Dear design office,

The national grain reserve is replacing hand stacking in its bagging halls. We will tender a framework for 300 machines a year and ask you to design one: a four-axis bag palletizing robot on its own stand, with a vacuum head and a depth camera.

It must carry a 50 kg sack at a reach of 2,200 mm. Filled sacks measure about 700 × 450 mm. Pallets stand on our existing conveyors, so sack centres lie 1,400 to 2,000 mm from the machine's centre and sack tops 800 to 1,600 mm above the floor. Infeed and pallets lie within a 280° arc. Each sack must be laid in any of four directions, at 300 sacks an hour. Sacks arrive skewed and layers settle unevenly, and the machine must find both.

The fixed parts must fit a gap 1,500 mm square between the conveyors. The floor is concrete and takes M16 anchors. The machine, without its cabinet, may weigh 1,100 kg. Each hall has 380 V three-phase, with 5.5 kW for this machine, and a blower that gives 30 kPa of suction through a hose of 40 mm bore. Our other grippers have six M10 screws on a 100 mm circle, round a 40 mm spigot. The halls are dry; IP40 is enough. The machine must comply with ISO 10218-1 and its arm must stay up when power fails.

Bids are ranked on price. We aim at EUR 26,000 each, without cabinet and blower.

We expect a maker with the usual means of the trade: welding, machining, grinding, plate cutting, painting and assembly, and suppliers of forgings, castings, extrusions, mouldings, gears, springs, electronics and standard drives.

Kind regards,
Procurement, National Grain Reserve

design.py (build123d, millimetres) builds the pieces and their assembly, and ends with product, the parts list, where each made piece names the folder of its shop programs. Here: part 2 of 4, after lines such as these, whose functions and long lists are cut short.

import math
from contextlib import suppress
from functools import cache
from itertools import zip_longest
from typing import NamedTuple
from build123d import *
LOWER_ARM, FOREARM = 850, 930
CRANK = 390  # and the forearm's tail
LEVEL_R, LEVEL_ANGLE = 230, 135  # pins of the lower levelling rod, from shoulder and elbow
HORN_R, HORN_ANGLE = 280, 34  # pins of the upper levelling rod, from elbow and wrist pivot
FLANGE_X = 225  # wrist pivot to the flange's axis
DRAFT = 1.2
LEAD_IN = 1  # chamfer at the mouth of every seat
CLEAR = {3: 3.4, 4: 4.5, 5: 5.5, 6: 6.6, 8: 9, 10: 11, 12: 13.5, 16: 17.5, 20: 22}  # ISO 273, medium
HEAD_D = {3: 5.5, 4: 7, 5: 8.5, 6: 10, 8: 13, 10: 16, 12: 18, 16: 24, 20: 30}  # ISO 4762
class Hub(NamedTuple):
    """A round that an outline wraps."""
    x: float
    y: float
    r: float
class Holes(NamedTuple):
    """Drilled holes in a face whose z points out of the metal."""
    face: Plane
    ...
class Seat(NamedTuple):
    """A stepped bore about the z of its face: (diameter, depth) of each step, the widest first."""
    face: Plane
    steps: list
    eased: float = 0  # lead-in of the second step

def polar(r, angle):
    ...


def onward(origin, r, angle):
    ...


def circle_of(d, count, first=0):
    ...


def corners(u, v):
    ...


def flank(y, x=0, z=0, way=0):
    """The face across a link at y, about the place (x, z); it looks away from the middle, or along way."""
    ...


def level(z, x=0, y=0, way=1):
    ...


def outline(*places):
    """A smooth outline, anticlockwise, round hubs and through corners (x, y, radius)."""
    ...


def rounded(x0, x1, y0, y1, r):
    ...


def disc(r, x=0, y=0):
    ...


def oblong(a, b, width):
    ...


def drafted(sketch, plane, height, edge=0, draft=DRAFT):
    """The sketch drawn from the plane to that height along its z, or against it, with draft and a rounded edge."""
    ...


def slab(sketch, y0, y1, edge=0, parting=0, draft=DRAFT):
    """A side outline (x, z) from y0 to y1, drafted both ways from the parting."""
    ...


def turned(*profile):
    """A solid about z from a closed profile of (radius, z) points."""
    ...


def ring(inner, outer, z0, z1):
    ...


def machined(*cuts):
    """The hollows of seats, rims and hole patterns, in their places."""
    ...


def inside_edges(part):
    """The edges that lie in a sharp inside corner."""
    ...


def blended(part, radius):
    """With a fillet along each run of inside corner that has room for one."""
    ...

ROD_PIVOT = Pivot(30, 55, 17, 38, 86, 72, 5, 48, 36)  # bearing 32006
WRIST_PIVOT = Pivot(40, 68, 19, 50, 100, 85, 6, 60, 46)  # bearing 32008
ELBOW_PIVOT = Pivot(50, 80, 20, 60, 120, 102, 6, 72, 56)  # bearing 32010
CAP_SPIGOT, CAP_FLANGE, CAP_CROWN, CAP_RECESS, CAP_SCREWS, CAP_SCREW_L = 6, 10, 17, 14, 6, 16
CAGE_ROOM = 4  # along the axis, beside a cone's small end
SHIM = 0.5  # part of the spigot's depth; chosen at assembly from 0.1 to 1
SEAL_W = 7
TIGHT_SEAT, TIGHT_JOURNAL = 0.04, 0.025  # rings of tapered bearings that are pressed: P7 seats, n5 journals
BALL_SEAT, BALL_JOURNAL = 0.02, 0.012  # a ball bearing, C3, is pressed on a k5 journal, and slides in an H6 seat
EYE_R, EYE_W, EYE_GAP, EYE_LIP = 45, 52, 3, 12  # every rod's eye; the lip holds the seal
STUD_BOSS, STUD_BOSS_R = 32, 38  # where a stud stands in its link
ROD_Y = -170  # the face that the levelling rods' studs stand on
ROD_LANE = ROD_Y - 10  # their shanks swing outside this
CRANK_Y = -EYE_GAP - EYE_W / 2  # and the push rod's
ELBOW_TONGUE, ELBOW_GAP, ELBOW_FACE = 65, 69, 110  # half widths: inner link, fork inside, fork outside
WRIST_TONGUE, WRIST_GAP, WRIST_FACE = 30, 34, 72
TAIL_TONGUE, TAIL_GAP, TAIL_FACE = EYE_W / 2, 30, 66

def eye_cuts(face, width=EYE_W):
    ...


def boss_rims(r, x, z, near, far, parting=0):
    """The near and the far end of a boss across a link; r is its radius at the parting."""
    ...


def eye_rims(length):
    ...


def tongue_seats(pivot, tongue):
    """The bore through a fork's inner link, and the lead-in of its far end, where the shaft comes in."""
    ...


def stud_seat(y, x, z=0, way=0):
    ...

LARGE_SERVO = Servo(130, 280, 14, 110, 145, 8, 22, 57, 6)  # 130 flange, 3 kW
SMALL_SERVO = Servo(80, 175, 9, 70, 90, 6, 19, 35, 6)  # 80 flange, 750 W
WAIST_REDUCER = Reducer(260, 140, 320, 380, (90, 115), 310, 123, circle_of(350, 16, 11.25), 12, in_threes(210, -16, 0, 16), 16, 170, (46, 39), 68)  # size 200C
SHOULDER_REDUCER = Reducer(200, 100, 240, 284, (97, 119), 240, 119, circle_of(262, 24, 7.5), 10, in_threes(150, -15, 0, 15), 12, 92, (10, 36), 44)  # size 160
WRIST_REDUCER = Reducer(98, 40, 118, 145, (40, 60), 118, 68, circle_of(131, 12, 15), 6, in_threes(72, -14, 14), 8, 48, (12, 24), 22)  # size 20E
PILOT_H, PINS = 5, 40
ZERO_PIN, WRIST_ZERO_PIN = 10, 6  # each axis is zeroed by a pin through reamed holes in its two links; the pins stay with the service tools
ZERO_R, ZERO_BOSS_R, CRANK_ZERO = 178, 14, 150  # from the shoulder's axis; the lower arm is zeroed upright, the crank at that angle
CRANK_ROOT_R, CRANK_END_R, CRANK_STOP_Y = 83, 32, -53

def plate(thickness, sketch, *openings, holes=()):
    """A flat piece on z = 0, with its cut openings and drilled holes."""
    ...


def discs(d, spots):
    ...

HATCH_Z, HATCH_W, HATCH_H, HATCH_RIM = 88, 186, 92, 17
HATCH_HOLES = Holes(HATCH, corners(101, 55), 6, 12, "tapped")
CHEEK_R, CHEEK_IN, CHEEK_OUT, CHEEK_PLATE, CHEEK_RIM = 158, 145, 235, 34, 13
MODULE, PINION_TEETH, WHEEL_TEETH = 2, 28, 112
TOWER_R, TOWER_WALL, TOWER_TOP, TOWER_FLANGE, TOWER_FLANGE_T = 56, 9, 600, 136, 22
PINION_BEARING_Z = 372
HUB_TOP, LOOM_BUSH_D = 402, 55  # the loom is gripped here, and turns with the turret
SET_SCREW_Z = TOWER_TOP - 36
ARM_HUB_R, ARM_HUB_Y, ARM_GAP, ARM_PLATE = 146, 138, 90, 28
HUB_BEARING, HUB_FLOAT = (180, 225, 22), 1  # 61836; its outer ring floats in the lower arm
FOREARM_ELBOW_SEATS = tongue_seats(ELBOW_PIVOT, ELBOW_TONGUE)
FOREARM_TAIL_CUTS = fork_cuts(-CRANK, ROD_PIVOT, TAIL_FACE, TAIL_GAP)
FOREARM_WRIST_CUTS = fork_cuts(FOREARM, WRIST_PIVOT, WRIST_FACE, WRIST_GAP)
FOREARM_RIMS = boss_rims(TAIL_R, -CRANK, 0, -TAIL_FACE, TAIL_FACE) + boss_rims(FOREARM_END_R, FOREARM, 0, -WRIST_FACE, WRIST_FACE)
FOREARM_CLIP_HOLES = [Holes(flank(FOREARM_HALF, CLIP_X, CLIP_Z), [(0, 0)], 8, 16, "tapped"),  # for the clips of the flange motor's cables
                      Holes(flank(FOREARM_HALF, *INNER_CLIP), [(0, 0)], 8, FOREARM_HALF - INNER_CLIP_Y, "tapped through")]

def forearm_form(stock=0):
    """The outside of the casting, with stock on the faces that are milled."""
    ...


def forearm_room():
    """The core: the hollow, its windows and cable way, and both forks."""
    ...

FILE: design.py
def make_forearm():
    with BuildPart() as arm:
        add(forearm_form())
        add(forearm_room(), mode=Mode.SUBTRACT)
        add(machined(*FOREARM_ELBOW_SEATS, *FOREARM_TAIL_CUTS, *FOREARM_WRIST_CUTS, *FOREARM_RIMS, *FOREARM_CLIP_HOLES), mode=Mode.SUBTRACT)
    return arm.part


# ---------------------------------------------------------------- crank (x from the shoulder to its pin)
CRANK_MID, CRANK_WEB, CRANK_HUB_R = CRANK_Y - STUD_BOSS / 2, 10, 97
CRANK_FRONT, CRANK_BACK = CRANK_Y - 3, -78  # its rims are deep, as the push rod pulls beside them
CRANK_SHOULDER_Y = -ARM_HUB_Y + HUB_BEARING[2]
CRANK_PILOT = Seat(flank(-ARM_HUB_Y), [(SHOULDER_REDUCER.pilot, PILOT_H + 1)])
CRANK_OUTPUT_HOLES = Holes(flank(-ARM_HUB_Y), SHOULDER_REDUCER.output_spots, 12, 28, "tapped")
CRANK_SEAT = stud_seat(CRANK_Y, CRANK, way=1)
CRANK_RIMS = boss_rims(STUD_BOSS_R + 4, CRANK, 0, CRANK_Y - STUD_BOSS, CRANK_Y, CRANK_MID) + boss_rims(CRANK_HUB_R + 1, 0, 0, CRANK_SHOULDER_Y, CRANK_Y + 4, CRANK_MID)[1:]
CRANK_CLAMP_HOLES = Holes(flank(CRANK_MID - CRANK_WEB / 2), [(135, -24), (135, 24), (CRANK - 110, 0)], CLEAR[8], CRANK_WEB)  # it is held by these while it is machined
CRANK_ZERO_HOLE = Holes(flank(CRANK_BACK, ZERO_R), [(0, 0)], ZERO_PIN, 20, "reamed")


def nut_room(x, z, y, depth):
    """A dish round a stud's boss, from its floor at y outward, where the hook spanner swings."""
    return flank(y, x, z, math.copysign(1, depth)) * turned((0, 0), (STUD_BOSS_R + 10, 0), (STUD_BOSS_R + 10 + 2 * abs(depth), abs(depth)), (0, abs(depth)))


@cache
def crank_form(stock=0):
    """The casting, with stock on the faces that are milled."""
    pockets = [rounded(116, ZERO_R - ZERO_BOSS_R - 2, -42, 42, 14), outline((ZERO_R + ZERO_BOSS_R + 2, -36, 14), Hub(CRANK - 104, 0, 22), (ZERO_R + ZERO_BOSS_R + 2, 36, 14))]
    with BuildPart() as crank:
        add(slab(outline(Hub(0, 0, CRANK_ROOT_R), Hub(CRANK, 0, CRANK_END_R)), CRANK_BACK, CRANK_FRONT, 4, CRANK_MID))
        add(nut_room(CRANK, 0, CRANK_Y - STUD_BOSS + 3, -22), mode=Mode.SUBTRACT)
        add(slab(disc(CRANK_HUB_R + 1), CRANK_SHOULDER_Y - stock, CRANK_Y + 4 + stock, 0, CRANK_MID))
        add(slab(disc(STUD_BOSS_R + 4, CRANK), CRANK_Y - STUD_BOSS - stock, CRANK_Y + stock, 0, CRANK_MID))
        add(blended(crank.part, 2.5), mode=Mode.REPLACE)
        add(slab(disc((HUB_BEARING[0] + BALL_JOURNAL) / 2 + stock), CRANK_SHOULDER_Y, -ARM_HUB_Y - stock, 0, CRANK_SHOULDER_Y, DRAFT if stock else 0))
        add([slab(pocket, y, CRANK_MID + way * CRANK_WEB / 2, 4, y, 5) for pocket in pockets for way, y in ((-1, CRANK_BACK), (1, CRANK_FRONT))], mode=Mode.SUBTRACT)
        add(slab(disc(CRANK_HUB_R - 14), CRANK_Y + 10, -ARM_HUB_Y + 42, 10, CRANK_Y + 10, 3), mode=Mode.SUBTRACT)
        add(slab(disc(SHOULDER_REDUCER.pilot / 2 - 5), -ARM_HUB_Y - 5, -ARM_HUB_Y + 45, 0, -ARM_HUB_Y - 5, 3), mode=Mode.SUBTRACT)
    return crank.part


def make_crank():
    with BuildPart() as crank:
        add(crank_form())
        chamfer(crank.edges().group_by(Axis.Y)[0].sort_by(SortBy.LENGTH)[-1], LEAD_IN)
        add(machined(CRANK_PILOT, CRANK_OUTPUT_HOLES, CRANK_SEAT, *CRANK_RIMS, CRANK_CLAMP_HOLES, CRANK_ZERO_HOLE), mode=Mode.SUBTRACT)
    return crank.part


# ---------------------------------------------------------------- push rod and levelling rods (x from eye to eye)
PUSH_BOW, PUSH_DEPTH, PUSH_HALF, PUSH_WEB, PUSH_RIM = 92, 64, 20, 9, 10
PUSH_KNEE = 170  # where its bow levels out, from each eye
PUSH_TOP_SEAT = Seat(flank(TAIL_TONGUE, LOWER_ARM), [(ROD_PIVOT.bore, EYE_W)])
PUSH_EYE_CUTS = eye_cuts(flank(EYE_W / 2))
PUSH_HOSE_HOLES = Holes(flank(-PUSH_HALF), [(135, 71), (662, 86)], 8, 2 * PUSH_HALF, "tapped through")
ROD_DEPTH, ROD_HALF, ROD_HOSE_X = 44, 13, 195


def push_line(x):
    """Height of the push rod's middle line."""
    return PUSH_BOW * min(1, min(x, LOWER_ARM - x) / PUSH_KNEE)


@cache
def push_rod_form(stock=0):
    """The casting, with stock on the faces that are milled."""
    half, knees = PUSH_DEPTH / 2, (PUSH_KNEE, LOWER_ARM - PUSH_KNEE)
    side = outline(Hub(0, 0, half - 4), *[(x, PUSH_BOW - half, 250) for x in (knees[0] + 8, knees[1] - 8)], Hub(LOWER_ARM, 0, half - 4), *[(x, PUSH_BOW + half, 314) for x in (knees[1] + 8, knees[0] - 8)])
    pockets = [oblong((a, push_line(a) - lift), (b, push_line(b) - drop), PUSH_DEPTH - 2 * PUSH_RIM - narrow)
               for a, b, lift, drop, narrow in ((66, 92, 0, 0, 6), (232, 395, 0, 0, 0), (LOWER_ARM - 395, LOWER_ARM - 232, 0, 0, 0), (LOWER_ARM - 148, LOWER_ARM - 68, 5, 0, 6))]
    with BuildPart() as rod:
        add(slab(side, -PUSH_HALF, PUSH_HALF, 4))
        add([slab(disc(EYE_R, x), -EYE_W / 2 - stock, EYE_W / 2 + stock) for x in (0, LOWER_ARM)])
        fillet(inside_edges(rod.part), 4)
        add([slab(pocket, way * PUSH_HALF, way * PUSH_WEB / 2, 4, way * PUSH_HALF, 5) for pocket in pockets for way in (-1, 1)], mode=Mode.SUBTRACT)
    return rod.part


def make_push_rod():
    with BuildPart() as rod:
        add(push_rod_form())
        add(machined(PUSH_TOP_SEAT, *PUSH_EYE_CUTS, *eye_rims(LOWER_ARM), PUSH_HOSE_HOLES), mode=Mode.SUBTRACT)
    return rod.part


def level_rod_cuts(length):
    return [*eye_cuts(flank(-EYE_W / 2)), *eye_cuts(flank(-EYE_W / 2, length)),
            Holes(flank(-ROD_HALF), [(ROD_HOSE_X, 0), (length - ROD_HOSE_X, 0)], 8, 2 * ROD_HALF, "tapped through")]  # for hose holders


@cache
def level_rod_form(length, stock=0):
    """The casting: smooth outside, with pockets toward the arm."""
    pockets = [(70, ROD_HOSE_X - 26), (ROD_HOSE_X + 26, length / 2 - 20), (length / 2 + 20, length - ROD_HOSE_X - 26), (length - ROD_HOSE_X + 26, length - 70)]
    with BuildPart() as rod:
        add(slab(outline(Hub(0, 0, EYE_R - 11), (130, -ROD_DEPTH / 2, 300), (length - 130, -ROD_DEPTH / 2, 300), Hub(length, 0, EYE_R - 11), (length - 130, ROD_DEPTH / 2, 300), (130, ROD_DEPTH / 2, 300)),
                 -ROD_HALF, ROD_HALF, 6))
        add([slab(disc(EYE_R, x), -EYE_W / 2 - stock, EYE_W / 2 + stock) for x in (0, length)])
        fillet(inside_edges(rod.part), 4)
        add([slab(oblong((a, 0), (b, 0), ROD_DEPTH - 22), ROD_HALF, 0, 4, ROD_HALF, 5) for a, b in pockets], mode=Mode.SUBTRACT)
    return rod.part


def level_rod(length):
    with BuildPart() as rod:
        add(level_rod_form(length))
        add(machined(*level_rod_cuts(length), *eye_rims(length)), mode=Mode.SUBTRACT)
    return rod.part


def make_lower_rod():
    return level_rod(LOWER_ARM)


def make_upper_rod():
    return level_rod(FOREARM)


# ---------------------------------------------------------------- bell crank (about the elbow; it stays level)
BELL_MID, BELL_WEB, BELL_HUB_R = ROD_Y + STUD_BOSS / 2, 22, 60
BELL_IN = -ELBOW_FACE - CAP_FLANGE - 4
ROD_SPACER = TAIL_FACE - CAP_SPIGOT - ROD_PIVOT.width - TAIL_TONGUE
BELL_W = EYE_W + 2 * ROD_SPACER
BELL_PINS = [polar(LEVEL_R, LEVEL_ANGLE), polar(HORN_R, HORN_ANGLE)]
BELL_CUTS = [*eye_cuts(flank(BELL_IN - BELL_W), BELL_W), *[stud_seat(ROD_Y, *pin) for pin in BELL_PINS]]
BELL_RIMS = [boss_rims(EYE_R, 0, 0, BELL_IN - BELL_W, ROD_LANE, ROD_LANE)[0], boss_rims(BELL_HUB_R, 0, 0, ROD_LANE, BELL_IN, BELL_MID)[1],
             *[rim for pin in BELL_PINS for rim in boss_rims(STUD_BOSS_R, *pin, ROD_Y, ROD_Y + STUD_BOSS, BELL_MID)]]
BELL_WINDOW = [(5, 66, 16), (158, 142, 10), (-88, 146, 10)]


@cache
def bell_crank_form(stock=0):
    """The casting, with stock on the faces that are milled."""
    with BuildPart() as bell:
        add(slab(outline(Hub(0, 0, BELL_HUB_R - 16), Hub(*BELL_PINS[1], STUD_BOSS_R - 8), Hub(*BELL_PINS[0], STUD_BOSS_R - 8)), BELL_MID - BELL_WEB / 2, BELL_MID + BELL_WEB / 2, 4, BELL_MID))
        add(slab(disc(BELL_HUB_R), ROD_LANE, BELL_IN + stock, (4, 0), BELL_MID))
        add(slab(disc(EYE_R), BELL_IN - BELL_W - stock, ROD_LANE, 0, ROD_LANE))  # the hub steps down to clear the lower rod over the rear buffer's stroke
        add([slab(disc(STUD_BOSS_R, *pin), ROD_Y - stock, ROD_Y + STUD_BOSS + stock, 0, BELL_MID) for pin in BELL_PINS])
        fillet(inside_edges(bell.part), 4)
        add([slab(outline(*BELL_WINDOW), y, BELL_MID, 0, y, 3) for y in (BELL_MID - BELL_WEB / 2, BELL_MID + BELL_WEB / 2)], mode=Mode.SUBTRACT)
    return bell.part


def make_bell_crank():
    with BuildPart() as bell:
        add(bell_crank_form())
        add(machined(*BELL_CUTS, *BELL_RIMS), mode=Mode.SUBTRACT)
    return bell.part


# ---------------------------------------------------------------- wrist (about its pivot; it stays level)
WRIST_R, WRIST_TOP_R, WRIST_SOLE, WRIST_TOP, WRIST_MOTOR_Z = 99, 68, -204, -85, -110
PAD_X, PAD_Y, PAD_Z = (132, 266), -166, (-158, WRIST_TOP - 6)
PAD_ROOT, PAD_CORNER = -62, 8
HORN_PIN = polar(HORN_R, HORN_ANGLE)
HORN_T, HORN_PARTING = 46, PAD_Y + 20
PAD_WINDOW = (170, 222, -138, -103, 8)  # under the arch, between the horn's legs
HORN_POCKET = [(166, 26, 8), (218, 18, 8), (226, 96, 8), (212, 100, 8)]
NECK_POCKET, NECK_WEB = [(56, -67, 8), (122, -126, 10), (138, -92, 8), (76, -45, 8)], 16
HORN_ARCH = [(160, -78, 10), (230, -78, 10), (226, -30, 12), (190, 12, 12), (164, -10, 12)]
WRIST_PIVOT_SEATS = tongue_seats(WRIST_PIVOT, WRIST_TONGUE)
HORN_SEAT = stud_seat(ROD_Y, *HORN_PIN)
HORN_RIMS = boss_rims(STUD_BOSS_R, *HORN_PIN, ROD_Y, ROD_Y + STUD_BOSS, HORN_PARTING)
PAD_HOLES = Holes(flank(PAD_Y, sum(PAD_X) / 2, sum(PAD_Z) / 2), corners(22, 12), 8, 16, "tapped")  # for the user's fittings
WRIST_MOTOR_SEAT = Seat(level(WRIST_TOP, FLANGE_X), [(110, WRIST_TOP - WRIST_MOTOR_Z), (SMALL_SERVO.pilot, WRIST_TOP - WRIST_MOTOR_Z + 5)])
WRIST_MOTOR_HOLES = Holes(level(WRIST_MOTOR_Z, FLANGE_X), SMALL_SERVO.spots, SMALL_SERVO.screw, 14, "tapped")
WRIST_REDUCER_SEAT = Seat(level(WRIST_SOLE, FLANGE_X, way=-1), [(WRIST_REDUCER.spigot, 10)])
WRIST_REDUCER_HOLES = Holes(WRIST_REDUCER_SEAT.face, WRIST_REDUCER.case_spots, 6, 17, "tapped")
CAMERA_PLATE_HOLES = Holes(WRIST_REDUCER_SEAT.face, circle_of(172, 4, 45), 6, 16, "tapped")
WRIST_GREASE = Holes(Plane((*onward((FLANGE_X, 0), WRIST_R, 45), -159), z_dir=(1, 1, 0)), [(0, 0)], 10, 15, "tapped through", fine=1)  # in; it leaves through the tool flange
WRIST_ZERO = (0, 66)  # from the flange's axis; the pin passes between two screws of the reducer
WRIST_ZERO_HOLE = Holes(level(WRIST_SOLE, FLANGE_X + WRIST_ZERO[0], WRIST_ZERO[1], -1), [(0, 0)], WRIST_ZERO_PIN, 12, "reamed")


@cache
def wrist_form(stock=0):
    """The casting, with stock on the faces that are milled."""
    low, outer, inner = WRIST_SOLE - stock, PAD_Y + 3, PAD_Y + 3 + HORN_T
    with BuildPart() as wrist:
        with Locations((FLANGE_X, 0)):
            add(turned((0, low), (WRIST_R, low), (WRIST_R, -146), (WRIST_R - 4, -134), (WRIST_TOP_R, WRIST_TOP), (WRIST_TOP_R, WRIST_TOP + stock), (0, WRIST_TOP + stock)))
        add(slab(outline(Hub(0, 0, 44), (128, -152, 40), (165, -152, 8), (165, -92, 8), (120, -62, 60)), -WRIST_TONGUE + 3, WRIST_TONGUE - 3, 5))
        add(slab(disc(36), -WRIST_TONGUE - stock, WRIST_TONGUE + stock))
        add(slab(outline((38, -68, 12), (128, -147, 36), (190, -147, 12), (190, -96, 12), (120, -67, 50), (76, -26, 12)), -52, 52, 9))
        add(slab(rounded(*PAD_X, *PAD_Z, PAD_CORNER), PAD_ROOT, PAD_Y - stock, 0, PAD_ROOT))
        add(slab(outline(Hub(*HORN_PIN, STUD_BOSS_R - 4), (140, 30, 150), (PAD_X[0] + 3, WRIST_TOP - 20, 6), (252, WRIST_TOP - 20, 6)), outer, inner, 4, HORN_PARTING))
        add(nut_room(*HORN_PIN, ROD_Y + STUD_BOSS - 3, 26), mode=Mode.SUBTRACT)
        add(slab(disc(STUD_BOSS_R, *HORN_PIN), ROD_Y - stock, ROD_Y + STUD_BOSS + stock, 0, HORN_PARTING))
        add([slab(outline(*HORN_ARCH), y, HORN_PARTING, 0, y, 3) for y in (PAD_Y, inner + 3)], mode=Mode.SUBTRACT)
        add(slab(outline(*HORN_POCKET), inner + 1, inner - 12, 3, inner + 1, 5), mode=Mode.SUBTRACT)
        add(drafted(rounded(*PAD_WINDOW), level(WRIST_TOP + 12), PAD_Z[0] - WRIST_TOP - 14), mode=Mode.SUBTRACT)
        add([slab(outline(*NECK_POCKET), way * 53, way * NECK_WEB / 2, 4, way * 53, 2) for way in (-1, 1)], mode=Mode.SUBTRACT)
        with Locations((FLANGE_X, 0)):
            add(turned((0, low), (52, low), (52, -178), (80, -175), (86, -169), (86, -146), (78, -134), (28, -134), (28, WRIST_TOP + stock), (0, WRIST_TOP + stock)), mode=Mode.SUBTRACT)
    return blended(wrist.part, 2.5)


def make_wrist():
    with BuildPart() as wrist:
        add(wrist_form())
        add(machined(*WRIST_PIVOT_SEATS, HORN_SEAT, *HORN_RIMS, PAD_HOLES, WRIST_MOTOR_SEAT, WRIST_REDUCER_SEAT, WRIST_REDUCER_HOLES, CAMERA_PLATE_HOLES, WRIST_GREASE, WRIST_ZERO_HOLE), mode=Mode.SUBTRACT)
        with Locations((FLANGE_X, 0)):
            add(ring(0, 2 * WRIST_TOP_R + 4, WRIST_TOP, WRIST_TOP + 20), mode=Mode.SUBTRACT)
        add(machined(WRIST_MOTOR_HOLES), mode=Mode.SUBTRACT)
    return wrist.part


# ---------------------------------------------------------------- shafts, spacers and caps of the pivots (z outward)
SLIP = 0.02  # g6 shafts in H7 bores
NUT_PITCH, RELIEF_W, RELIEF_DEPTH = 1.5, 3, 1.2
LOCKNUTS = {30: (45, 9), 40: (58, 11)}  # KMK6 and KMK8: outside, width
NUT_RING = CAP_SPIGOT  # between a cone and its locknut: it keeps the nut off the cage, and out of the bore, where spanner and key reach it
EYE_FIRST = EYE_GAP + EYE_LIP  # from a stud's link to its first bearing
EYE_NUT = EYE_FIRST + 2 * ROD_PIVOT.width + NUT_RING
ELBOW_STEP = ELBOW_FACE + 6  # where the elbow's shaft steps down for the bell crank
ELBOW_ROOT = 3  # fillet in that step, where the overhung journal bends most
BELL_FIRST, BELL_NUT = -BELL_IN + EYE_LIP, -BELL_IN + BELL_W


def shaft_end(d, z, way=1):
    """Where a shaft ends, beyond the locknut that bears at z."""
    return z + way * (LOCKNUTS[d][1] + 2)


def spanner_holes(z):  # in a shaft's far end: a pin spanner holds it by them while the locknut at its near end is drawn up
    return Holes(level(z, way=-1), circle_of(16, 2), 5, 8, "blind")


def threaded_end(d, z, way=1):
    """Profile of a shaft's end from its seat on: relief, thread for a locknut, chamfer."""
    r, end = d / 2, shaft_end(d, z, way)
    return [(r - SLIP / 2, z - way * RELIEF_W), (r - RELIEF_DEPTH, z - way * RELIEF_W), (r - RELIEF_DEPTH, z), (r, z), (r, end - way), (r - 1, end), (0, end)]


def collar(d, z0, z1):
    return [(d / 2 - 0.5, z0), (d / 2, z0 + 0.5), (d / 2, z1 - 0.5), (d / 2 - 0.5, z1)]


def nose(pivot, z):
    """Where a collar steps down to the cone that it meets at z; the slope leads the seal's lip on."""
    return [(pivot.collar / 2, z - CAGE_ROOM), (pivot.nose / 2, z - CAGE_ROOM + 1), (pivot.nose / 2, z)]


def stud_profile():
    r = (ROD_PIVOT.bore - SLIP) / 2
    return [*threaded_end(ROD_PIVOT.bore, -STUD_BOSS, -1)[::-1], (r, 0), *collar(ROD_PIVOT.collar, 0, EYE_FIRST)[:2], *nose(ROD_PIVOT, EYE_FIRST), (r, EYE_FIRST), *threaded_end(ROD_PIVOT.bore, EYE_NUT)]


def fork_shaft_start(pivot, tongue, face):
    """Profile of a fork's shaft from its far end: bearing seat, then the collar that bears on the inner link."""
    r, end = (pivot.bore + TIGHT_JOURNAL) / 2, face - CAP_SPIGOT
    return [(0, -end), (r - 1, -end), (r, 1 - end), (r, pivot.width - end), *collar(pivot.collar, pivot.width - end, -tongue), ((pivot.bore - SLIP) / 2, -tongue)]


def tail_shaft_profile():
    return [*fork_shaft_start(ROD_PIVOT, TAIL_TONGUE, TAIL_FACE), *threaded_end(ROD_PIVOT.bore, TAIL_FACE)]


def wrist_shaft_profile():
    return [*fork_shaft_start(WRIST_PIVOT, WRIST_TONGUE, WRIST_FACE), *threaded_end(WRIST_PIVOT.bore, WRIST_FACE)]


def elbow_shaft_profile():
    r = (ELBOW_PIVOT.bore - SLIP) / 2
    return [*fork_shaft_start(ELBOW_PIVOT, ELBOW_TONGUE, ELBOW_FACE), (r, ELBOW_STEP - 1), (r - 1, ELBOW_STEP), ((ROD_PIVOT.bore - SLIP) / 2, ELBOW_STEP), *threaded_end(ROD_PIVOT.bore, BELL_NUT)]


def drilled(profile, *holes):
    with BuildPart() as piece:
        add(turned(*profile))
        add(machined(*holes), mode=Mode.SUBTRACT)
    return piece.part


def make_stud():
    return drilled(stud_profile(), spanner_holes(shaft_end(ROD_PIVOT.bore, -STUD_BOSS, -1)))


def make_tail_shaft():
    return drilled(tail_shaft_profile(), spanner_holes(CAP_SPIGOT - TAIL_FACE))


def make_wrist_shaft():
    return drilled(wrist_shaft_profile(), spanner_holes(CAP_SPIGOT - WRIST_FACE))


def make_elbow_shaft():
    with BuildPart() as shaft:
        add(drilled(elbow_shaft_profile(), spanner_holes(CAP_SPIGOT - ELBOW_FACE)))
        fillet(shaft.edges().filter_by_position(Axis.Z, ELBOW_STEP - 0.1, ELBOW_STEP + 0.1).sort_by(SortBy.LENGTH)[0], ELBOW_ROOT)
    return shaft.part


def tube_profile(bore, outer, length):
    r = bore / 2 + 0.1
    return [(r + 0.5, 0), *collar(outer, 0, length), (r + 0.5, length), (r, length - 0.5), (r, 0.5)]


def spacer_profile(pivot, tongue, face):
    return tube_profile(pivot.bore, pivot.collar, face - CAP_SPIGOT - pivot.width - tongue)


def nut_ring_profile(pivot):
    return tube_profile(pivot.bore, pivot.nose, NUT_RING)


def make_rod_nut_ring():
    return turned(*nut_ring_profile(ROD_PIVOT))


def make_wrist_nut_ring():
    return turned(*nut_ring_profile(WRIST_PIVOT))


def make_rod_spacer():
    return turned(*spacer_profile(ROD_PIVOT, TAIL_TONGUE, TAIL_FACE))


def make_wrist_spacer():
    return turned(*spacer_profile(WRIST_PIVOT, WRIST_TONGUE, WRIST_FACE))


def make_elbow_spacer():
    return turned(*spacer_profile(ELBOW_PIVOT, ELBOW_TONGUE, ELBOW_FACE))


def sleeve_profile():
    """From the elbow's near bearing to the bell crank's first; a chamfer clears the shaft's fillet."""
    start, eased = ELBOW_FACE - CAP_SPIGOT, ELBOW_ROOT - 1
    wide, narrow, step, length = ELBOW_PIVOT.bore / 2 + 0.1, ROD_PIVOT.bore / 2 + 0.1, ELBOW_STEP + 1 - start, BELL_FIRST - start
    first = [(ELBOW_PIVOT.nose / 2, 0), (ELBOW_PIVOT.nose / 2, CAGE_ROOM), (ELBOW_PIVOT.collar / 2, CAGE_ROOM + 2), *collar(ELBOW_PIVOT.collar, 0, step + 5)[2:]]
    return [(wide + 0.5, 0), *first, (ROD_PIVOT.collar / 2, step + 5), *nose(ROD_PIVOT, length), (narrow, length), (narrow, step + eased), (narrow + eased, step), (wide, step), (wide, 0.5)]


def make_elbow_sleeve():
    return turned(*sleeve_profile())


ELBOW_RING_SEAL = 75


def cap_screw_holes(pivot):
    return Holes(level(CAP_FLANGE), circle_of(pivot.screw_circle, CAP_SCREWS, 30), CLEAR[pivot.screw], CAP_FLANGE, sunk=(HEAD_D[pivot.screw] + 1.5, pivot.screw + 0.5))


def cap_profile(pivot, open_=False):
    """Its spigot bears through the shim on the bearing's cup; the locknut lies in its recess."""
    spigot, rim, recess = pivot.outer / 2 - 0.05, pivot.cap / 2, pivot.shim / 2
    crown = (pivot.screw_circle - HEAD_D[pivot.screw]) / 2 - 2
    outside = [(recess, SHIM - CAP_SPIGOT), (spigot - 0.5, SHIM - CAP_SPIGOT), (spigot, SHIM + 0.5 - CAP_SPIGOT), (spigot, 0), (rim, 0), (rim, CAP_FLANGE - 1), (rim - 1, CAP_FLANGE)]
    if open_:
        seal = ELBOW_RING_SEAL / 2
        return [*outside, (seal + 0.5, CAP_FLANGE), (seal, CAP_FLANGE - 0.5), (seal, CAP_FLANGE - SEAL_W), (recess, CAP_FLANGE - SEAL_W)]
    return [*outside, (crown, CAP_FLANGE), (crown, CAP_CROWN - 1), (crown - 1, CAP_CROWN), (0, CAP_CROWN), (0, CAP_RECESS), (recess, CAP_RECESS)]


def cap(pivot, open_=False):
    return drilled(cap_profile(pivot, open_), cap_screw_holes(pivot))


def make_rod_cap():
    return cap(ROD_PIVOT)


def make_wrist_cap():
    return cap(WRIST_PIVOT)


def make_elbow_cap():
    return cap(ELBOW_PIVOT)


def make_elbow_ring():
    return cap(ELBOW_PIVOT, open_=True)


# ---------------------------------------------------------------- made pieces of the drives
ADAPTER_D, ADAPTER_T, ADAPTER_BOSS_D, ADAPTER_H = 294, 20, 176, 33
ADAPTER_Y = ARM_HUB_Y + SHOULDER_REDUCER.length
ADAPTER_SKIRT = ADAPTER_Y - CHEEK_OUT - 0.5
ADAPTER_ROOM, ADAPTER_BORE, INPUT_SEAL_Z = (216, 6), 55, 24
INPUT_COLLAR = 42  # of the input gear: the lip seal in the adapter runs on it, and passes clear over the set screw
ADAPTER_HOLES = [Holes(level(ADAPTER_T), SHOULDER_REDUCER.case_spots, CLEAR[10], ADAPTER_T, sunk=(18, 10.5), eased=0.5),
                 Holes(level(ADAPTER_H), LARGE_SERVO.spots, LARGE_SERVO.screw, 16, "tapped"),
                 Holes(level(ADAPTER_T), circle_of(200, 2, 90), 10, ADAPTER_T - ADAPTER_ROOM[1], "tapped through", fine=1)]  # to fill and to drain the grease


def adapter_profile():
    r, skirt, pilot, boss = ADAPTER_D / 2, SHOULDER_REDUCER.flange / 2, LARGE_SERVO.pilot / 2, ADAPTER_BOSS_D / 2
    return [(skirt + 1, -ADAPTER_SKIRT), (r - 1, -ADAPTER_SKIRT), (r, 1 - ADAPTER_SKIRT), (r, ADAPTER_T - 2), (r - 2, ADAPTER_T), (boss, ADAPTER_T), (boss, ADAPTER_H - 2), (boss - 2, ADAPTER_H),
            (pilot + 1, ADAPTER_H), (pilot, ADAPTER_H - 1), (pilot, ADAPTER_H - 7), (ADAPTER_BORE / 2 + 1, ADAPTER_H - 7), (ADAPTER_BORE / 2, ADAPTER_H - 8), (ADAPTER_BORE / 2, ADAPTER_ROOM[1]),
            (ADAPTER_ROOM[0] / 2, ADAPTER_ROOM[1]), (ADAPTER_ROOM[0] / 2, 0), (skirt, 0), (skirt, 1 - ADAPTER_SKIRT)]


def make_motor_adapter():
    with BuildPart() as adapter:
        add(turned(*adapter_profile()))
        add(machined(*ADAPTER_HOLES), mode=Mode.SUBTRACT)
    return adapter.part


TUBE_D, TUBE_BORE, TUBE_L, TUBE_FLANGE, TUBE_FLANGE_T = 65, LOOM_BUSH_D, 186, 98, 8
TUBE_HOLES = Holes(level(-TUBE_FLANGE_T, way=-1), circle_of(84, 4, 45), CLEAR[6], TUBE_FLANGE_T)


def cable_tube_profile():
    r, bore, pilot = TUBE_D / 2, TUBE_BORE / 2, WAIST_REDUCER.bore / 2 - 0.02
    return [(bore + 4, -TUBE_FLANGE_T), *collar(TUBE_FLANGE, -TUBE_FLANGE_T, 0), (pilot, 0), (pilot, 4), (r, 6), (r, TUBE_L - 3), (r - 1.5, TUBE_L), (bore + 2, TUBE_L), (bore, TUBE_L - 2), (bore, 10 - TUBE_FLANGE_T), (bore + 1, 3 - TUBE_FLANGE_T)]


def make_cable_tube():
    with BuildPart() as tube:
        add(turned(*cable_tube_profile()))
        add(machined(TUBE_HOLES), mode=Mode.SUBTRACT)
    return tube.part

def gear_outline(teeth, backlash):
    """Involute teeth at 20 degrees, one of them on the x axis."""
    pitch = MODULE * teeth / 2
    base, tip, root = pitch * math.cos(math.radians(20)), pitch + MODULE, pitch - 1.25 * MODULE

    def half_angle(r):
        involute = lambda a: math.tan(a) - a
        return math.degrees((math.pi * MODULE / 2 - backlash) / 2 / pitch + involute(math.radians(20)) - involute(math.acos(min(1, base / r))))

    low = max(base, root + 0.8)
    side = [(root, half_angle(low) + math.degrees(0.55 / root)), *[(r, half_angle(r)) for r in (low, (low + tip) / 2, tip)]]
    edges = []
    for k in range(teeth):
        up, down = ([polar(r, 360 * k / teeth + way * a) for r, a in side] for way in (-1, 1))
        edges += [Edge.make_line(up[0], up[1]), Edge.make_three_point_arc(*up[1:]), Edge.make_line(up[3], down[3]), Edge.make_three_point_arc(*down[:0:-1]),
                  Edge.make_line(down[1], down[0]), Edge.make_line(down[0], polar(root, 360 * (k + 1) / teeth - side[0][1]))]
    return Face(Wire(edges))


# The waist pinion hangs from its motor; z from the motor's face
GEAR_Z, GEAR_W, BACKLASH = 321, 20, 0.12
PINION_END, PINION_TOP, PINION_BORE_L, KEYWAY_L = GEAR_Z - TOWER_TOP, -15, 46, 28
PINION_BEARING = (40, 62, 12)  # 61908-2RS
PINION_SEAT_D = PINION_BEARING[0] + BALL_JOURNAL
PINION_SEAT_Z = PINION_BEARING_Z - TOWER_TOP
SLEEVE_WALL, KEYWAY_DEPTH = 8, 2.8  # round a motor's shaft
KEYWAY_RUN_OUT = Holes(Plane((LARGE_SERVO.shaft / 2 + SLEEVE_WALL, 0, PINION_TOP - KEYWAY_L), z_dir=(1, 0, 0)), [(0, 0)], 8, SLEEVE_WALL + 2)  # the slotting tool and its chips run out into it


def set_screw_hole(servo, z):
    return Holes(Plane((-servo.shaft / 2 - SLEEVE_WALL, 0, z), z_dir=(-1, 0, 0)), [(0, 0)], 6, SLEEVE_WALL + 1, "tapped through")


def keyway(servo, z0, z1):
    with BuildPart(mode=Mode.PRIVATE) as slot:
        with Locations((0, 0, z0)):
            Box(servo.shaft / 2 + KEYWAY_DEPTH, servo.key, z1 - z0, align=(Align.MIN, Align.CENTER, Align.MIN))
    return slot.part


def pinion_profile():
    tip, seat, shank, bore = MODULE * (PINION_TEETH + 2) / 2, PINION_SEAT_D / 2, LARGE_SERVO.shaft / 2 + SLEEVE_WALL, LARGE_SERVO.shaft / 2
    shoulder = PINION_SEAT_Z - PINION_BEARING[2]
    return [(0, PINION_END), (tip - 1, PINION_END), (tip, PINION_END + 1), (tip, PINION_END + GEAR_W), (seat + 3, PINION_END + GEAR_W), (seat + 3, shoulder), (seat, shoulder), (seat, PINION_SEAT_Z + 1),
            (shank, PINION_SEAT_Z + 4), (shank, PINION_TOP - 1), (shank - 1, PINION_TOP), (bore + 1, PINION_TOP), (bore, PINION_TOP - 1), (bore, PINION_TOP - PINION_BORE_L), (0, PINION_TOP - PINION_BORE_L)]


def make_waist_pinion():
    with BuildPart() as pinion:
        add(turned(*pinion_profile()))
        with BuildSketch(Plane.XY.offset(PINION_END)):
            Circle(MODULE * PINION_TEETH)
            add(gear_outline(PINION_TEETH, BACKLASH), mode=Mode.SUBTRACT)
        extrude(amount=GEAR_W, mode=Mode.SUBTRACT)
        add([keyway(LARGE_SERVO, PINION_TOP - KEYWAY_L, PINION_TOP), *machined(set_screw_hole(LARGE_SERVO, SET_SCREW_Z - TOWER_TOP))], mode=Mode.SUBTRACT)
        add(machined(KEYWAY_RUN_OUT), mode=Mode.SUBTRACT)
    return pinion.part


# ---------------------------------------------------------------- tool flange and vacuum head (z from the wrist pivot)
FLANGE_TOP = WRIST_SOLE - WRIST_REDUCER.flange_z[1]
FLANGE_D, FLANGE_T, FLANGE_CIRCLE = 145, 24, 100
FLANGE_Z = FLANGE_TOP - FLANGE_T
DOWEL_D, DOWEL_L, DOWEL_ANGLE = 6, 16, 30
DOWEL_SPOT = polar(FLANGE_CIRCLE / 2, DOWEL_ANGLE)  # in the stem, so that the flange is clear for other grippers
FLANGE_HOLES = [Holes(level(FLANGE_Z, way=-1), [(x, -y) for x, y in WRIST_REDUCER.output_spots], CLEAR[8], FLANGE_T, sunk=(15, 9)),
                Holes(level(FLANGE_Z, way=-1), circle_of(FLANGE_CIRCLE, 6), 10, FLANGE_T, "tapped through"),
                Holes(level(FLANGE_Z, *WRIST_ZERO, -1), [(0, 0)], WRIST_ZERO_PIN, FLANGE_T, "reamed through")]
WRIST_DRAIN_R, WRIST_DRAIN_D = 34, 5  # the wrist's old grease leaves under the reducer's spur gears
FLANGE_DRAIN = Holes(flank(-FLANGE_D / 2, 0, FLANGE_Z + FLANGE_T / 2), [(0, 0)], 10, 15, "tapped", (15, 4), 1)
FLANGE_DRAIN_WAYS = [Holes(FLANGE_DRAIN.face, [(0, 0)], WRIST_DRAIN_D + 1, FLANGE_D / 2 - WRIST_DRAIN_R + 4, "blind"), Holes(level(FLANGE_TOP, 0, -WRIST_DRAIN_R), [(0, 0)], WRIST_DRAIN_D, FLANGE_T / 2, "blind")]
STEM_FLANGE, STEM_FLANGE_T, STEM_D, STEM_PILOT = 125, 10, 52, 20
GUIDE_Z, GUIDE_T, GUIDE_D = -335, 15, 275
GUIDE_LOW = GUIDE_Z - GUIDE_T
STEM_SPOTS = circle_of(36, 4, 45)
STEM_HOLES = [Holes(level(FLANGE_Z - STEM_FLANGE_T, way=-1), circle_of(FLANGE_CIRCLE, 6), CLEAR[10], STEM_FLANGE_T),
              Holes(level(FLANGE_Z - STEM_FLANGE_T, way=-1), [DOWEL_SPOT], DOWEL_D, STEM_FLANGE_T, "reamed through"),
              Holes(level(GUIDE_Z, way=-1), STEM_SPOTS, 8, 18, "tapped")]
FLANGE_SLOT_W, FLANGE_SLOT_DEPTH, FLANGE_SLOT_PLAY = DOWEL_D + 0.04, 10, 1  # the pilot centres the stem; the dowel only clocks it, in a radial slot of the flange with that play to either end
FLANGE_SLOT = [polar(FLANGE_CIRCLE / 2 + way * FLANGE_SLOT_PLAY, -DOWEL_ANGLE) for way in (-1, 1)]
GUIDE_R, GUIDE_FIRST = 108, 30
GUIDE_SPOTS = circle_of(2 * GUIDE_R, 3, GUIDE_FIRST)
SENSOR_SPOT = polar(GUIDE_R + 6, GUIDE_FIRST - 12)
BUSH_TOP, BUSH_D, BUSH_SEAT, BUSH_NOSE, BUSH_NOSE_L = -280, 30, 24, 21, 25
GUIDE_ROD_D, GUIDE_ROD_PLAY, GUIDE_ROD_THICK, STROKE = 16, 0.3, 20, 35
SPRING_OUTER, SPRING_WIRE, SPRING_FREE, SPRING_COILS = 26, 1.6, 90, 8
SPRING_FITTED = BUSH_NOSE_L + STROKE
SPRING_Z, WASHER_T = GUIDE_LOW - SPRING_FITTED, 3
STOP_D, STOP_T = 54, 6
HEAD_TOP, HEAD_LOW, HEAD_OUTER, HEAD_INNER, HEAD_ROOF = -543, -606, 296, 248, 20
ROD_COLLAR, ROD_COLLAR_H, ROD_FLATS, ROD_WASHER_T = 28, 15, 24, 2.5  # each rod stands square on its collar, and is located by a pilot in a reamed hole
PORT_Z, PORT_THREAD, HOSE_D, HOSE_BORE = -581, 36, 46, 40
SCREEN_D, SCREEN_T, SCREEN_SPOTS = 336, 2, circle_of(264, 8, 22.5)
LIP_OUTER, LIP_INNER, LIP_H = 345, 278, 35
GUIDE_HOLES = [Holes(level(GUIDE_T), GUIDE_SPOTS, BUSH_SEAT, GUIDE_T, "reamed through"), Holes(level(GUIDE_T), [(0, 0)], STEM_PILOT, GUIDE_T, "reamed through"),
               Holes(level(GUIDE_T), [*STEM_SPOTS, WRIST_ZERO], CLEAR[8], GUIDE_T), Holes(level(GUIDE_T), [SENSOR_SPOT], 12, GUIDE_T, "tapped through", fine=1)]
HEAD_TOP_HOLES = [Holes(level(HEAD_TOP), GUIDE_SPOTS, GUIDE_ROD_D, HEAD_ROOF, "reamed through"), Holes(level(HEAD_TOP), [(0, 0)], 20, HEAD_ROOF, "tapped through", fine=1.5)]
HEAD_RIM_HOLES = Holes(level(HEAD_LOW, way=-1), SCREEN_SPOTS, 5, 12, "tapped")
HEAD_PORT = Holes(Plane((-HEAD_OUTER / 2, 0, PORT_Z), z_dir=(-1, 0, 0)), [(0, 0)], PORT_THREAD, (HEAD_OUTER - HEAD_INNER) / 2 + 2, "tapped through", (41, 2), 2)


def flange_profile():
    bore = WRIST_REDUCER.pilot / 2
    return [(bore + 1, FLANGE_Z), (FLANGE_D / 2 - 2, FLANGE_Z), (FLANGE_D / 2, FLANGE_Z + 2), (FLANGE_D / 2, FLANGE_TOP - 1), (FLANGE_D / 2 - 1, FLANGE_TOP), (bore + 1, FLANGE_TOP), (bore, FLANGE_TOP - 1), (bore, FLANGE_Z + 1)]


def make_tool_flange():
    with BuildPart() as flange:
        add(turned(*flange_profile()))
        add(machined(*FLANGE_HOLES, FLANGE_DRAIN), mode=Mode.SUBTRACT)
        with BuildSketch(level(FLANGE_Z)):
            add(oblong(*FLANGE_SLOT, FLANGE_SLOT_W))
        extrude(amount=FLANGE_SLOT_DEPTH, dir=(0, 0, 1), mode=Mode.SUBTRACT)
        for way in FLANGE_DRAIN_WAYS:
            add(machined(way), mode=Mode.SUBTRACT)
    return flange.part


def stem_profile():
    low, top, under = STEM_PILOT / 2 - 0.02, WRIST_REDUCER.pilot / 2 - 0.02, FLANGE_Z - STEM_FLANGE_T
    return [(0, GUIDE_Z - 6), (low - 1, GUIDE_Z - 6), (low, GUIDE_Z - 5), (low, GUIDE_Z), (STEM_D / 2 - 0.5, GUIDE_Z), (STEM_D / 2, GUIDE_Z + 0.5), (STEM_D / 2, under - 3), (STEM_D / 2 + 3, under),
            *collar(STEM_FLANGE, under, FLANGE_Z), (top, FLANGE_Z), (top, FLANGE_Z + 5), (top - 1, FLANGE_Z + 6), (0, FLANGE_Z + 6)]


def make_tool_stem():
    with BuildPart() as stem:
        add(turned(*stem_profile()))
        add(machined(*STEM_HOLES), mode=Mode.SUBTRACT)
    return stem.part


def make_guide_plate():
    return plate(GUIDE_T, disc(GUIDE_D / 2), holes=GUIDE_HOLES)


def bush_profile():
    bore, seat, nose, low = GUIDE_ROD_D / 2, BUSH_SEAT / 2 + 0.03, BUSH_NOSE / 2, GUIDE_LOW - BUSH_NOSE_L
    return [(bore, low), (nose - 0.5, low), (nose, low + 0.5), (nose, GUIDE_LOW), (seat - 0.5, GUIDE_LOW), (seat, GUIDE_LOW + 1), (seat, GUIDE_Z), *collar(BUSH_D, GUIDE_Z, BUSH_TOP), (bore, BUSH_TOP)]


def make_guide_bush():
    return turned(*bush_profile())


ROD_LOW, ROD_TOP = HEAD_TOP - HEAD_ROOF - 20, BUSH_TOP + 24
ROD_THREAD, ROD_RELIEF, ROD_RELIEF_W = 12, 9.4, 4
ROD_PILOT_END = HEAD_TOP - HEAD_ROOF + 2
ROD_THREADS = [(ROD_LOW, ROD_PILOT_END - ROD_RELIEF_W), (ROD_TOP, BUSH_TOP + ROD_RELIEF_W)]  # from the end, to the relief


def guide_rod_profile():
    r, pilot, thick, shoulder = (GUIDE_ROD_D - GUIDE_ROD_PLAY) / 2, (GUIDE_ROD_D - SLIP) / 2, GUIDE_ROD_THICK / 2, SPRING_Z - WASHER_T
    (_, low), (_, top), neck, crest = *ROD_THREADS, ROD_RELIEF / 2, ROD_THREAD / 2
    return [(0, ROD_LOW), (neck, ROD_LOW), (crest, ROD_LOW + 1.3), (crest, low), (neck, low), (neck, ROD_PILOT_END), (pilot - 1, ROD_PILOT_END), (pilot, ROD_PILOT_END + 1), (pilot, HEAD_TOP),
            *collar(ROD_COLLAR, HEAD_TOP, HEAD_TOP + ROD_COLLAR_H), (thick, HEAD_TOP + ROD_COLLAR_H), *collar(2 * thick, 0, shoulder)[2:], (r, shoulder), (r, BUSH_TOP - 0.5), (r - 0.5, BUSH_TOP),
            (neck, BUSH_TOP), (neck, top), (crest, top), (crest, ROD_TOP - 1.3), (neck, ROD_TOP), (0, ROD_TOP)]


def make_guide_rod():
    with BuildPart() as rod:
        add(turned(*guide_rod_profile()))
        with Locations((0, 0, HEAD_TOP + ROD_COLLAR_H / 2)):
            with GridLocations(ROD_FLATS + ROD_COLLAR, 1, 2, 1):  # flats for the spanner
                Box(ROD_COLLAR, ROD_COLLAR, ROD_COLLAR_H + 2, mode=Mode.SUBTRACT)
    return rod.part


def make_head_spring():
    return ring(SPRING_OUTER - 2 * SPRING_WIRE, SPRING_OUTER, 0, SPRING_FITTED)


def make_stop_collar():
    return plate(STOP_T, disc(STOP_D / 2), disc(6.2))


def suction_body_profile():
    r, inner = HEAD_OUTER / 2, HEAD_INNER / 2
    return [(0, HEAD_TOP - HEAD_ROOF), (inner, HEAD_TOP - HEAD_ROOF), (inner, HEAD_LOW + 1), (inner + 1, HEAD_LOW), (r - 0.5, HEAD_LOW), (r, HEAD_LOW + 0.5), (r, HEAD_TOP - 6), (r - 6, HEAD_TOP), (0, HEAD_TOP)]


def make_suction_body():
    with BuildPart() as body:
        add(turned(*suction_body_profile()))
        add(machined(*HEAD_TOP_HOLES, HEAD_RIM_HOLES, HEAD_PORT), mode=Mode.SUBTRACT)
    return body.part


SPIGOT_L, SPIGOT_THREAD_L, SPIGOT_BORE, SPIGOT_RELIEF, SPIGOT_RELIEF_W = 34, 20, 28, 33, 4


def spigot_profile():
    """z from its shoulder; the hose is pushed over its barb."""
    r, thread, bore = HOSE_BORE / 2, PORT_THREAD / 2, SPIGOT_BORE / 2
    return [(bore, -SPIGOT_THREAD_L), (thread - 1.5, -SPIGOT_THREAD_L), (thread, 1.5 - SPIGOT_THREAD_L), (thread, -SPIGOT_RELIEF_W), (SPIGOT_RELIEF / 2, -SPIGOT_RELIEF_W), (SPIGOT_RELIEF / 2, 0),
            (r, 0), (r, SPIGOT_L - 8), (r - 2, SPIGOT_L), (bore, SPIGOT_L)]


def make_hose_spigot():
    return turned(*spigot_profile())


def make_screen():  # keeps the sack out of the hose
    passages = [spot for k in range(1, 6) for spot in circle_of(44 * k, 6 * k)]
    return plate(SCREEN_T, disc(SCREEN_D / 2), *discs(12, passages + [(0, 0)]), *discs(CLEAR[5], SCREEN_SPOTS))


def make_sealing_lip():
    r0, r1 = LIP_INNER / 2, LIP_OUTER / 2
    with BuildPart() as lip:
        with BuildSketch(Plane.XZ):
            add(outline((r0, 0, 0), (r0 + 1.5, -LIP_H, 10), (r1 - 1.5, -LIP_H, 10), (r1, 0, 0)))
        revolve(axis=Axis.Z)
    return lip.part


# ---------------------------------------------------------------- camera mount (about the flange's axis, z from the wrist pivot)
CAMERA_PLATE_T, CAMERA_PLATE_R, CAMERA_PLATE_L = 10, 104, 205
BAR, BAR_FROM, BAR_TO, BAR_PORT, BAR_CORE = 40, 104, 395, 15, 6.8  # 40 x 40 profile with 8 mm slots
BAR_SLOT = [(4.1, 20), (4.1, 16), (10, 16), (10, 13), (5, 8)]
BAR_Z = WRIST_SOLE + BAR / 2
BAR_SCREWS = [(135, 0), (185, 0)]
CAMERA_PLATE_BOLTS = Holes(level(CAMERA_PLATE_T), CAMERA_PLATE_HOLES.spots + BAR_SCREWS, CLEAR[6], CAMERA_PLATE_T)
BAR_END_HOLES = Holes(level(BAR_TO - BAR_FROM), corners(BAR_PORT, BAR_PORT), 5, 14, "tapped")
CAMERA_L, CAMERA_W, CAMERA_Z, HOOD_H = 100, 64, (-164, -14), 44
MOUNT_T = 6
CAMERA_SPOTS = [(y, z - BAR_Z) for y in (-20, 20) for z in (-140, -60)]
BOX_X, BOX_SIZE = 160, (105, 44, 24)


def make_camera_plate():
    side = outline((CAMERA_PLATE_L, -26, 6), (CAMERA_PLATE_L, 26, 6), (115, 26, 30), Hub(0, 0, CAMERA_PLATE_R), (115, -26, 30))
    return plate(CAMERA_PLATE_T, side, disc(WRIST_REDUCER.flange / 2 + 1.5), holes=[CAMERA_PLATE_BOLTS])


def bar_outline():
    side = [*BAR_SLOT, *[(-u, v) for u, v in BAR_SLOT[::-1]], (1.5 - BAR / 2, BAR / 2), (-BAR / 2, BAR / 2 - 1.5)]
    return [point for k in range(4) for point in [[(u, v), (-v, u), (-u, -v), (v, -u)][k] for u, v in side]]


def make_camera_bar():
    with BuildPart() as bar:
        with BuildSketch():
            Polygon(*bar_outline(), align=None)
            Circle(BAR_CORE / 2, mode=Mode.SUBTRACT)
        extrude(amount=BAR_TO - BAR_FROM)
        add(machined(BAR_END_HOLES), mode=Mode.SUBTRACT)
    return bar.part


def make_camera_mount():
    top = CAMERA_SPOTS[1][1] + 12
    return plate(MOUNT_T, rounded(-30, 30, -BAR / 2 - 3, top, 4), *discs(CLEAR[5], BAR_END_HOLES.spots + CAMERA_SPOTS))


# ---------------------------------------------------------------- connector plate and battery board
HATCH_T = 4
SOCKET_U, SOCKET_CUT, SOCKET_SCREWS = (-70, 5), (35, 66), corners(16, 41.5)  # heavy-duty connectors, size 10B
SOCKET_W = 57  # over the levers
BOARD_U, BOARD_W, BOARD_H, BOARD_T, BOARD_CORNER, BOARD_RISE = 59, 56, 74, 1.6, 2, 12
BOARD_SPOTS, LEAD_PLUG = corners(23.5, 32.5), 14
CELL_X, CELL_PEGS = 6, [(6, 23.25), (-6, -23.25)]  # the cell's holder
PLATE_HOLES = [Holes(level(HATCH_T), [(u + a, b) for u in SOCKET_U for a, b in SOCKET_SCREWS], 4, HATCH_T, "tapped through"),
               Holes(level(HATCH_T), [(BOARD_U + a, b) for a, b in BOARD_SPOTS], 4.2, HATCH_T)]


def make_connector_plate():
    u, v, (w, h) = HATCH_W / 2 + HATCH_RIM, HATCH_H / 2 + HATCH_RIM, SOCKET_CUT
    return plate(HATCH_T, rounded(-u, u, -v, v, 10), *[rounded(c - w / 2, c + w / 2, -h / 2, h / 2, 3) for c in SOCKET_U], *discs(CLEAR[6], HATCH_HOLES.spots), holes=PLATE_HOLES)


def make_battery_board():
    return plate(BOARD_T, rounded(-BOARD_W / 2, BOARD_W / 2, -BOARD_H / 2, BOARD_H / 2, BOARD_CORNER), *discs(3.2, BOARD_SPOTS), *discs(2.65, [(CELL_X + x, y) for x, y in CELL_PEGS]))


# ---------------------------------------------------------------- bought: screws, nuts, bearings and seals
KEY_AF = {3: 2.5, 4: 3, 5: 4, 6: 5, 8: 6, 10: 8, 12: 10, 16: 14, 20: 17}


def hexagon(across_flats, z0, z1):
    with BuildPart(mode=Mode.PRIVATE) as prism:
        with BuildSketch(Plane.XY.offset(z0)):
            RegularPolygon(across_flats / 2, 6, major_radius=False)
        extrude(amount=z1 - z0)
    return prism.part


def make_cap_screw(d, length):
    """ISO 4762."""
    head = HEAD_D[d] / 2
    with BuildPart() as screw:
        add(turned((0, -length), (d / 2 - 0.5, -length), (d / 2, 0.5 - length), (d / 2, 0), (head, 0), (head, 0.9 * d), (head - 0.1 * d, d), (0, d)))
        add(hexagon(KEY_AF[d], 0.45 * d, d), mode=Mode.SUBTRACT)
    return screw.part


def make_button_screw():
    """ISO 7380, M5 x 10."""
    with BuildPart() as screw:
        add(turned((0, -10), (2, -10), (2.5, -9.5), (2.5, 0), (4.75, 0), (4.75, 0.4), (4.3, 1.1), (3.3, 2.1), (1.9, 2.75), (0, 2.75)))
        add(hexagon(3, 1.2, 2.75), mode=Mode.SUBTRACT)
    return screw.part


def make_set_screw():
    """ISO 4026, M6 x 8."""
    with BuildPart() as screw:
        add(turned((0, -SLEEVE_WALL), (2.4, -SLEEVE_WALL), (3, 0.6 - SLEEVE_WALL), (3, 0), (0, 0)))
        add(hexagon(3, -3, 0), mode=Mode.SUBTRACT)
    return screw.part


def make_nut(d, across_flats, height, insert=0):
    """ISO 4032, or with its nylon insert ISO 7040."""
    r = across_flats / 2
    with BuildPart() as nut:
        add(turned((d / 2, 0), (r, 0), (1.16 * r, 0.1 * height), (1.16 * r, 0.9 * height), (r, height), (d / 2, height)))
        add(hexagon(across_flats, 0, height), mode=Mode.INTERSECT)
        if insert:
            add(turned((d / 2, height), (0.94 * r, height), (0.8 * r, height + insert), (d / 2, height + insert)))
    return nut.part


def make_shim(bore, outer):
    return ring(bore + 0.2, outer - 0.3, 0, SHIM)


def make_locknut(d):
    outer, width = LOCKNUTS[d]
    with BuildPart() as nut:
        add(turned((d / 2, 0), (outer / 2 - 3.5, 0), (outer / 2, 2), (outer / 2, width), (d / 2, width)))
        with PolarLocations(outer / 2, 4):
            Box(4, 5, 3 * width, mode=Mode.SUBTRACT)
    return nut.part


def make_washer(d):
    """ISO 7089."""
    return ring(d + 1, {12: 24, 16: 30, 20: 37}[d], 0, WASHER_T if d > 12 else ROD_WASHER_T)


def make_dowel(d, length):
    """ISO 2338."""
    return turned((0, 0), (0.4 * d, 0), (d / 2, 0.1 * d), (d / 2, length - 0.1 * d), (0.4 * d, length), (0, length))


def make_cup(pivot):
    """A tapered bearing's outer ring; its thick end is at the top."""
    r, low = pivot.outer / 2, 0.24 * pivot.width
    return turned((r - 1.8, low), (r, low), (r, pivot.width), (r - 5, pivot.width))


def make_cone(pivot):
    """Its inner ring, with rollers and cage as one band"""
    r, outer, w = pivot.bore / 2, pivot.outer / 2 - 0.05, pivot.width
    race = lambda z: outer - 1.8 - 3.2 * (z - 0.24 * w) / (0.76 * w)
    return turned((r, 0), (r + 6.5, 0), (r + 6.5, 0.2 * w), (race(0.26 * w), 0.26 * w), (race(0.9 * w), 0.9 * w), (pivot.nose / 2 + 1, 0.86 * w), (pivot.nose / 2 + 1, w), (r, w))


def make_ball_ring(bore, outer, width, inner):
    """One ring of a deep-groove bearing; the balls go with the inner one, as one band"""
    section, middle = (outer - bore) / 2, (outer + bore) / 4
    with BuildPart() as race:
        add(ring(bore, bore + 0.6 * section, 0, width) if inner else ring(outer - 0.6 * section, outer, 0, width))
        with Locations((0, 0, width / 2)):
            Torus(middle, 0.3 * section + 0.03 * (not inner), mode=Mode.ADD if inner else Mode.SUBTRACT)
    return race.part


def make_lip_seal(shaft, outer, width=SEAL_W, pinch=0.5):
    """DIN 3760, as it comes: 0.2 over its seat, and with a lip that the shaft stretches by the pinch."""
    r, big = shaft / 2, outer / 2 + 0.1
    return turned((r + 0.6, 0), (big, 0), (big, width), (big - 1.5, width), (big - 1.5, 1.5), (r + 2.2, 1.5), (r + 2.2, width - 1), (r + 0.8, width - 1), (r - pinch, width - 2.2), (r - pinch, width - 2.8), (r + 0.6, width - 4))


O_RING = (228, 3)  # between a shoulder reducer and its adapter


def make_o_ring():
    with BuildPart() as seal:
        Torus(sum(O_RING) / 2, O_RING[1] / 2)
    return seal.part


# ---------------------------------------------------------------- bought: servo motors, inside (z from the flange, the shaft to -z)
def servo_levels(servo):
    """Top of the frame, and where the winding room ends and the brake room begins."""
    top = round(0.82 * servo.length)
    return top, round(0.66 * top), round(0.74 * top)


def servo_bearing(servo):
    """Bore, outside and width."""
    return servo.shaft + 3, 2.2 * servo.shaft, round(0.55 * servo.shaft)


def plug_places(servo):
    """Where the power plug and the encoder plug stand, on its +x side."""
    top = servo_levels(servo)[0]
    return [Plane((x, 0, z), z_dir=(1, 0, 0)).location for x, z in ((servo.side / 2, 0.85 * top), (0.36 * servo.side, (top + servo.length) / 2))]


def make_servo_frame(servo):
    top, winding, brake = servo_levels(servo)
    half, room, notch = servo.side / 2, 0.43 * servo.side, HEAD_D[servo.screw] / 2 + 1.5
    bore, outer, width = servo_bearing(servo)
    with BuildPart() as frame:
        with BuildSketch():
            Rectangle(servo.side, servo.side)
            chamfer(vertices(), 0.07 * servo.side)
        extrude(amount=top)
        with BuildSketch(Plane.XY.offset(servo.flange)):
            with PolarLocations(servo.screw_circle / 2 + half / 2 - notch, 4, 45):
                RectangleRounded(half, half, notch)
        extrude(amount=top, mode=Mode.SUBTRACT)
        with BuildSketch(Plane.XY.offset(2 * servo.flange)):  # cooling grooves
            with PolarLocations(half, 4):
                with GridLocations(1, 0.13 * servo.side, 1, 4):
                    Rectangle(4, 0.03 * servo.side)
        extrude(amount=winding - 2 * servo.flange, mode=Mode.SUBTRACT)
        add(ring(0, servo.pilot - 0.03, -4, 0))
        add(turned((0, -4), (bore / 2 + 0.5, -4), (bore / 2 + 0.5, 4), (outer / 2, 4), (outer / 2, 4 + width), (room, 4 + width), (room, winding), (outer / 2, winding), (outer / 2, winding + width),
                   (bore / 2 + 3, winding + width), (bore / 2 + 3, brake + 2), (room, brake + 2), (room, top - 6), (bore / 2, top - 6), (bore / 2, top), (0, top)), mode=Mode.SUBTRACT)
        add(machined(Holes(level(servo.flange), servo.spots, CLEAR[servo.screw], servo.flange)), mode=Mode.SUBTRACT)
    return frame.part


def make_stator(servo):
    """The laminations, with an end winding at each side."""
    r, gap, z0, z1 = 0.43 * servo.side, 0.25 * servo.side + 0.6, servo_bearing(servo)[2] + 8, servo_levels(servo)[1] - 3
    head = 0.13 * servo.side
    return turned((gap + 3, z0), (r - 4, z0), (r - 4, z0 + head), (r, z0 + head), (r, z1 - head), (r - 4, z1 - head), (r - 4, z1), (gap + 3, z1), (gap + 3, z1 - head), (gap, z1 - head), (gap, z0 + head), (gap + 3, z0 + head))


def make_rotor(servo):
    top, winding, brake = servo_levels(servo)
    bore, _, width = servo_bearing(servo)
    r, seat, magnets, head = servo.shaft / 2, bore / 2 - 0.02, 0.25 * servo.side, 0.13 * servo.side
    with BuildPart() as rotor:
        add(turned((0, -servo.shaft_l), (r - 1, -servo.shaft_l), (r, 1 - servo.shaft_l), (r, -5), (seat, -5), (seat, 4 + width), (seat + 3, 4 + width), (seat + 3, width + 8 + head), (magnets, width + 8 + head),
                   (magnets, winding - 3 - head), (seat + 3, winding - 3 - head), (seat + 3, winding), (seat, winding), (seat, brake + 4), (0.36 * servo.side, brake + 4), (0.36 * servo.side, brake + 8),  # brake disc
                   (r - 2, brake + 8), (r - 2, top - 2), (4.5, top - 2), (4.5, top + 14), (0, top + 14)))
        with Locations((0, 0, -0.7 * servo.shaft_l)):
            Box(r + 2.5, servo.key, 0.7 * servo.shaft_l - 8, align=(Align.MIN, Align.CENTER, Align.MIN))
    return rotor.part


def make_servo_bearing(servo):
    bore, outer, width = servo_bearing(servo)
    return ring(bore, outer, 0, width)


def make_brake(servo):
    """Coil, springs and armature, as they stand when it is released."""
    top, _, brake = servo_levels(servo)
    return ring(servo.shaft + 6, 0.8 * servo.side, brake + 8.3, top - 6)


def make_encoder(servo):
    top = servo_levels(servo)[0]
    return turned((4.6, top), (0.27 * servo.side, top), (0.27 * servo.side, top + 22), (0, top + 22), (0, top + 15), (4.6, top + 15))


def make_encoder_cover(servo):
    top, r = servo_levels(servo)[0], 0.36 * servo.side
    with BuildPart() as cover:
        with BuildSketch(Plane.XY.offset(top)):
            RectangleRounded(2 * r, 2 * r, 0.6 * r)
        extrude(amount=servo.length - top)
        fillet(cover.faces().sort_by(Axis.Z)[-1].edges(), 6)
        add(ring(0, 2 * r - 6, top, servo.length - 4), mode=Mode.SUBTRACT)
    return cover.part


PLUG_L, PLUG_D = 40, {LARGE_SERVO: (32, 24), SMALL_SERVO: (22, 18)}  # power, encoder
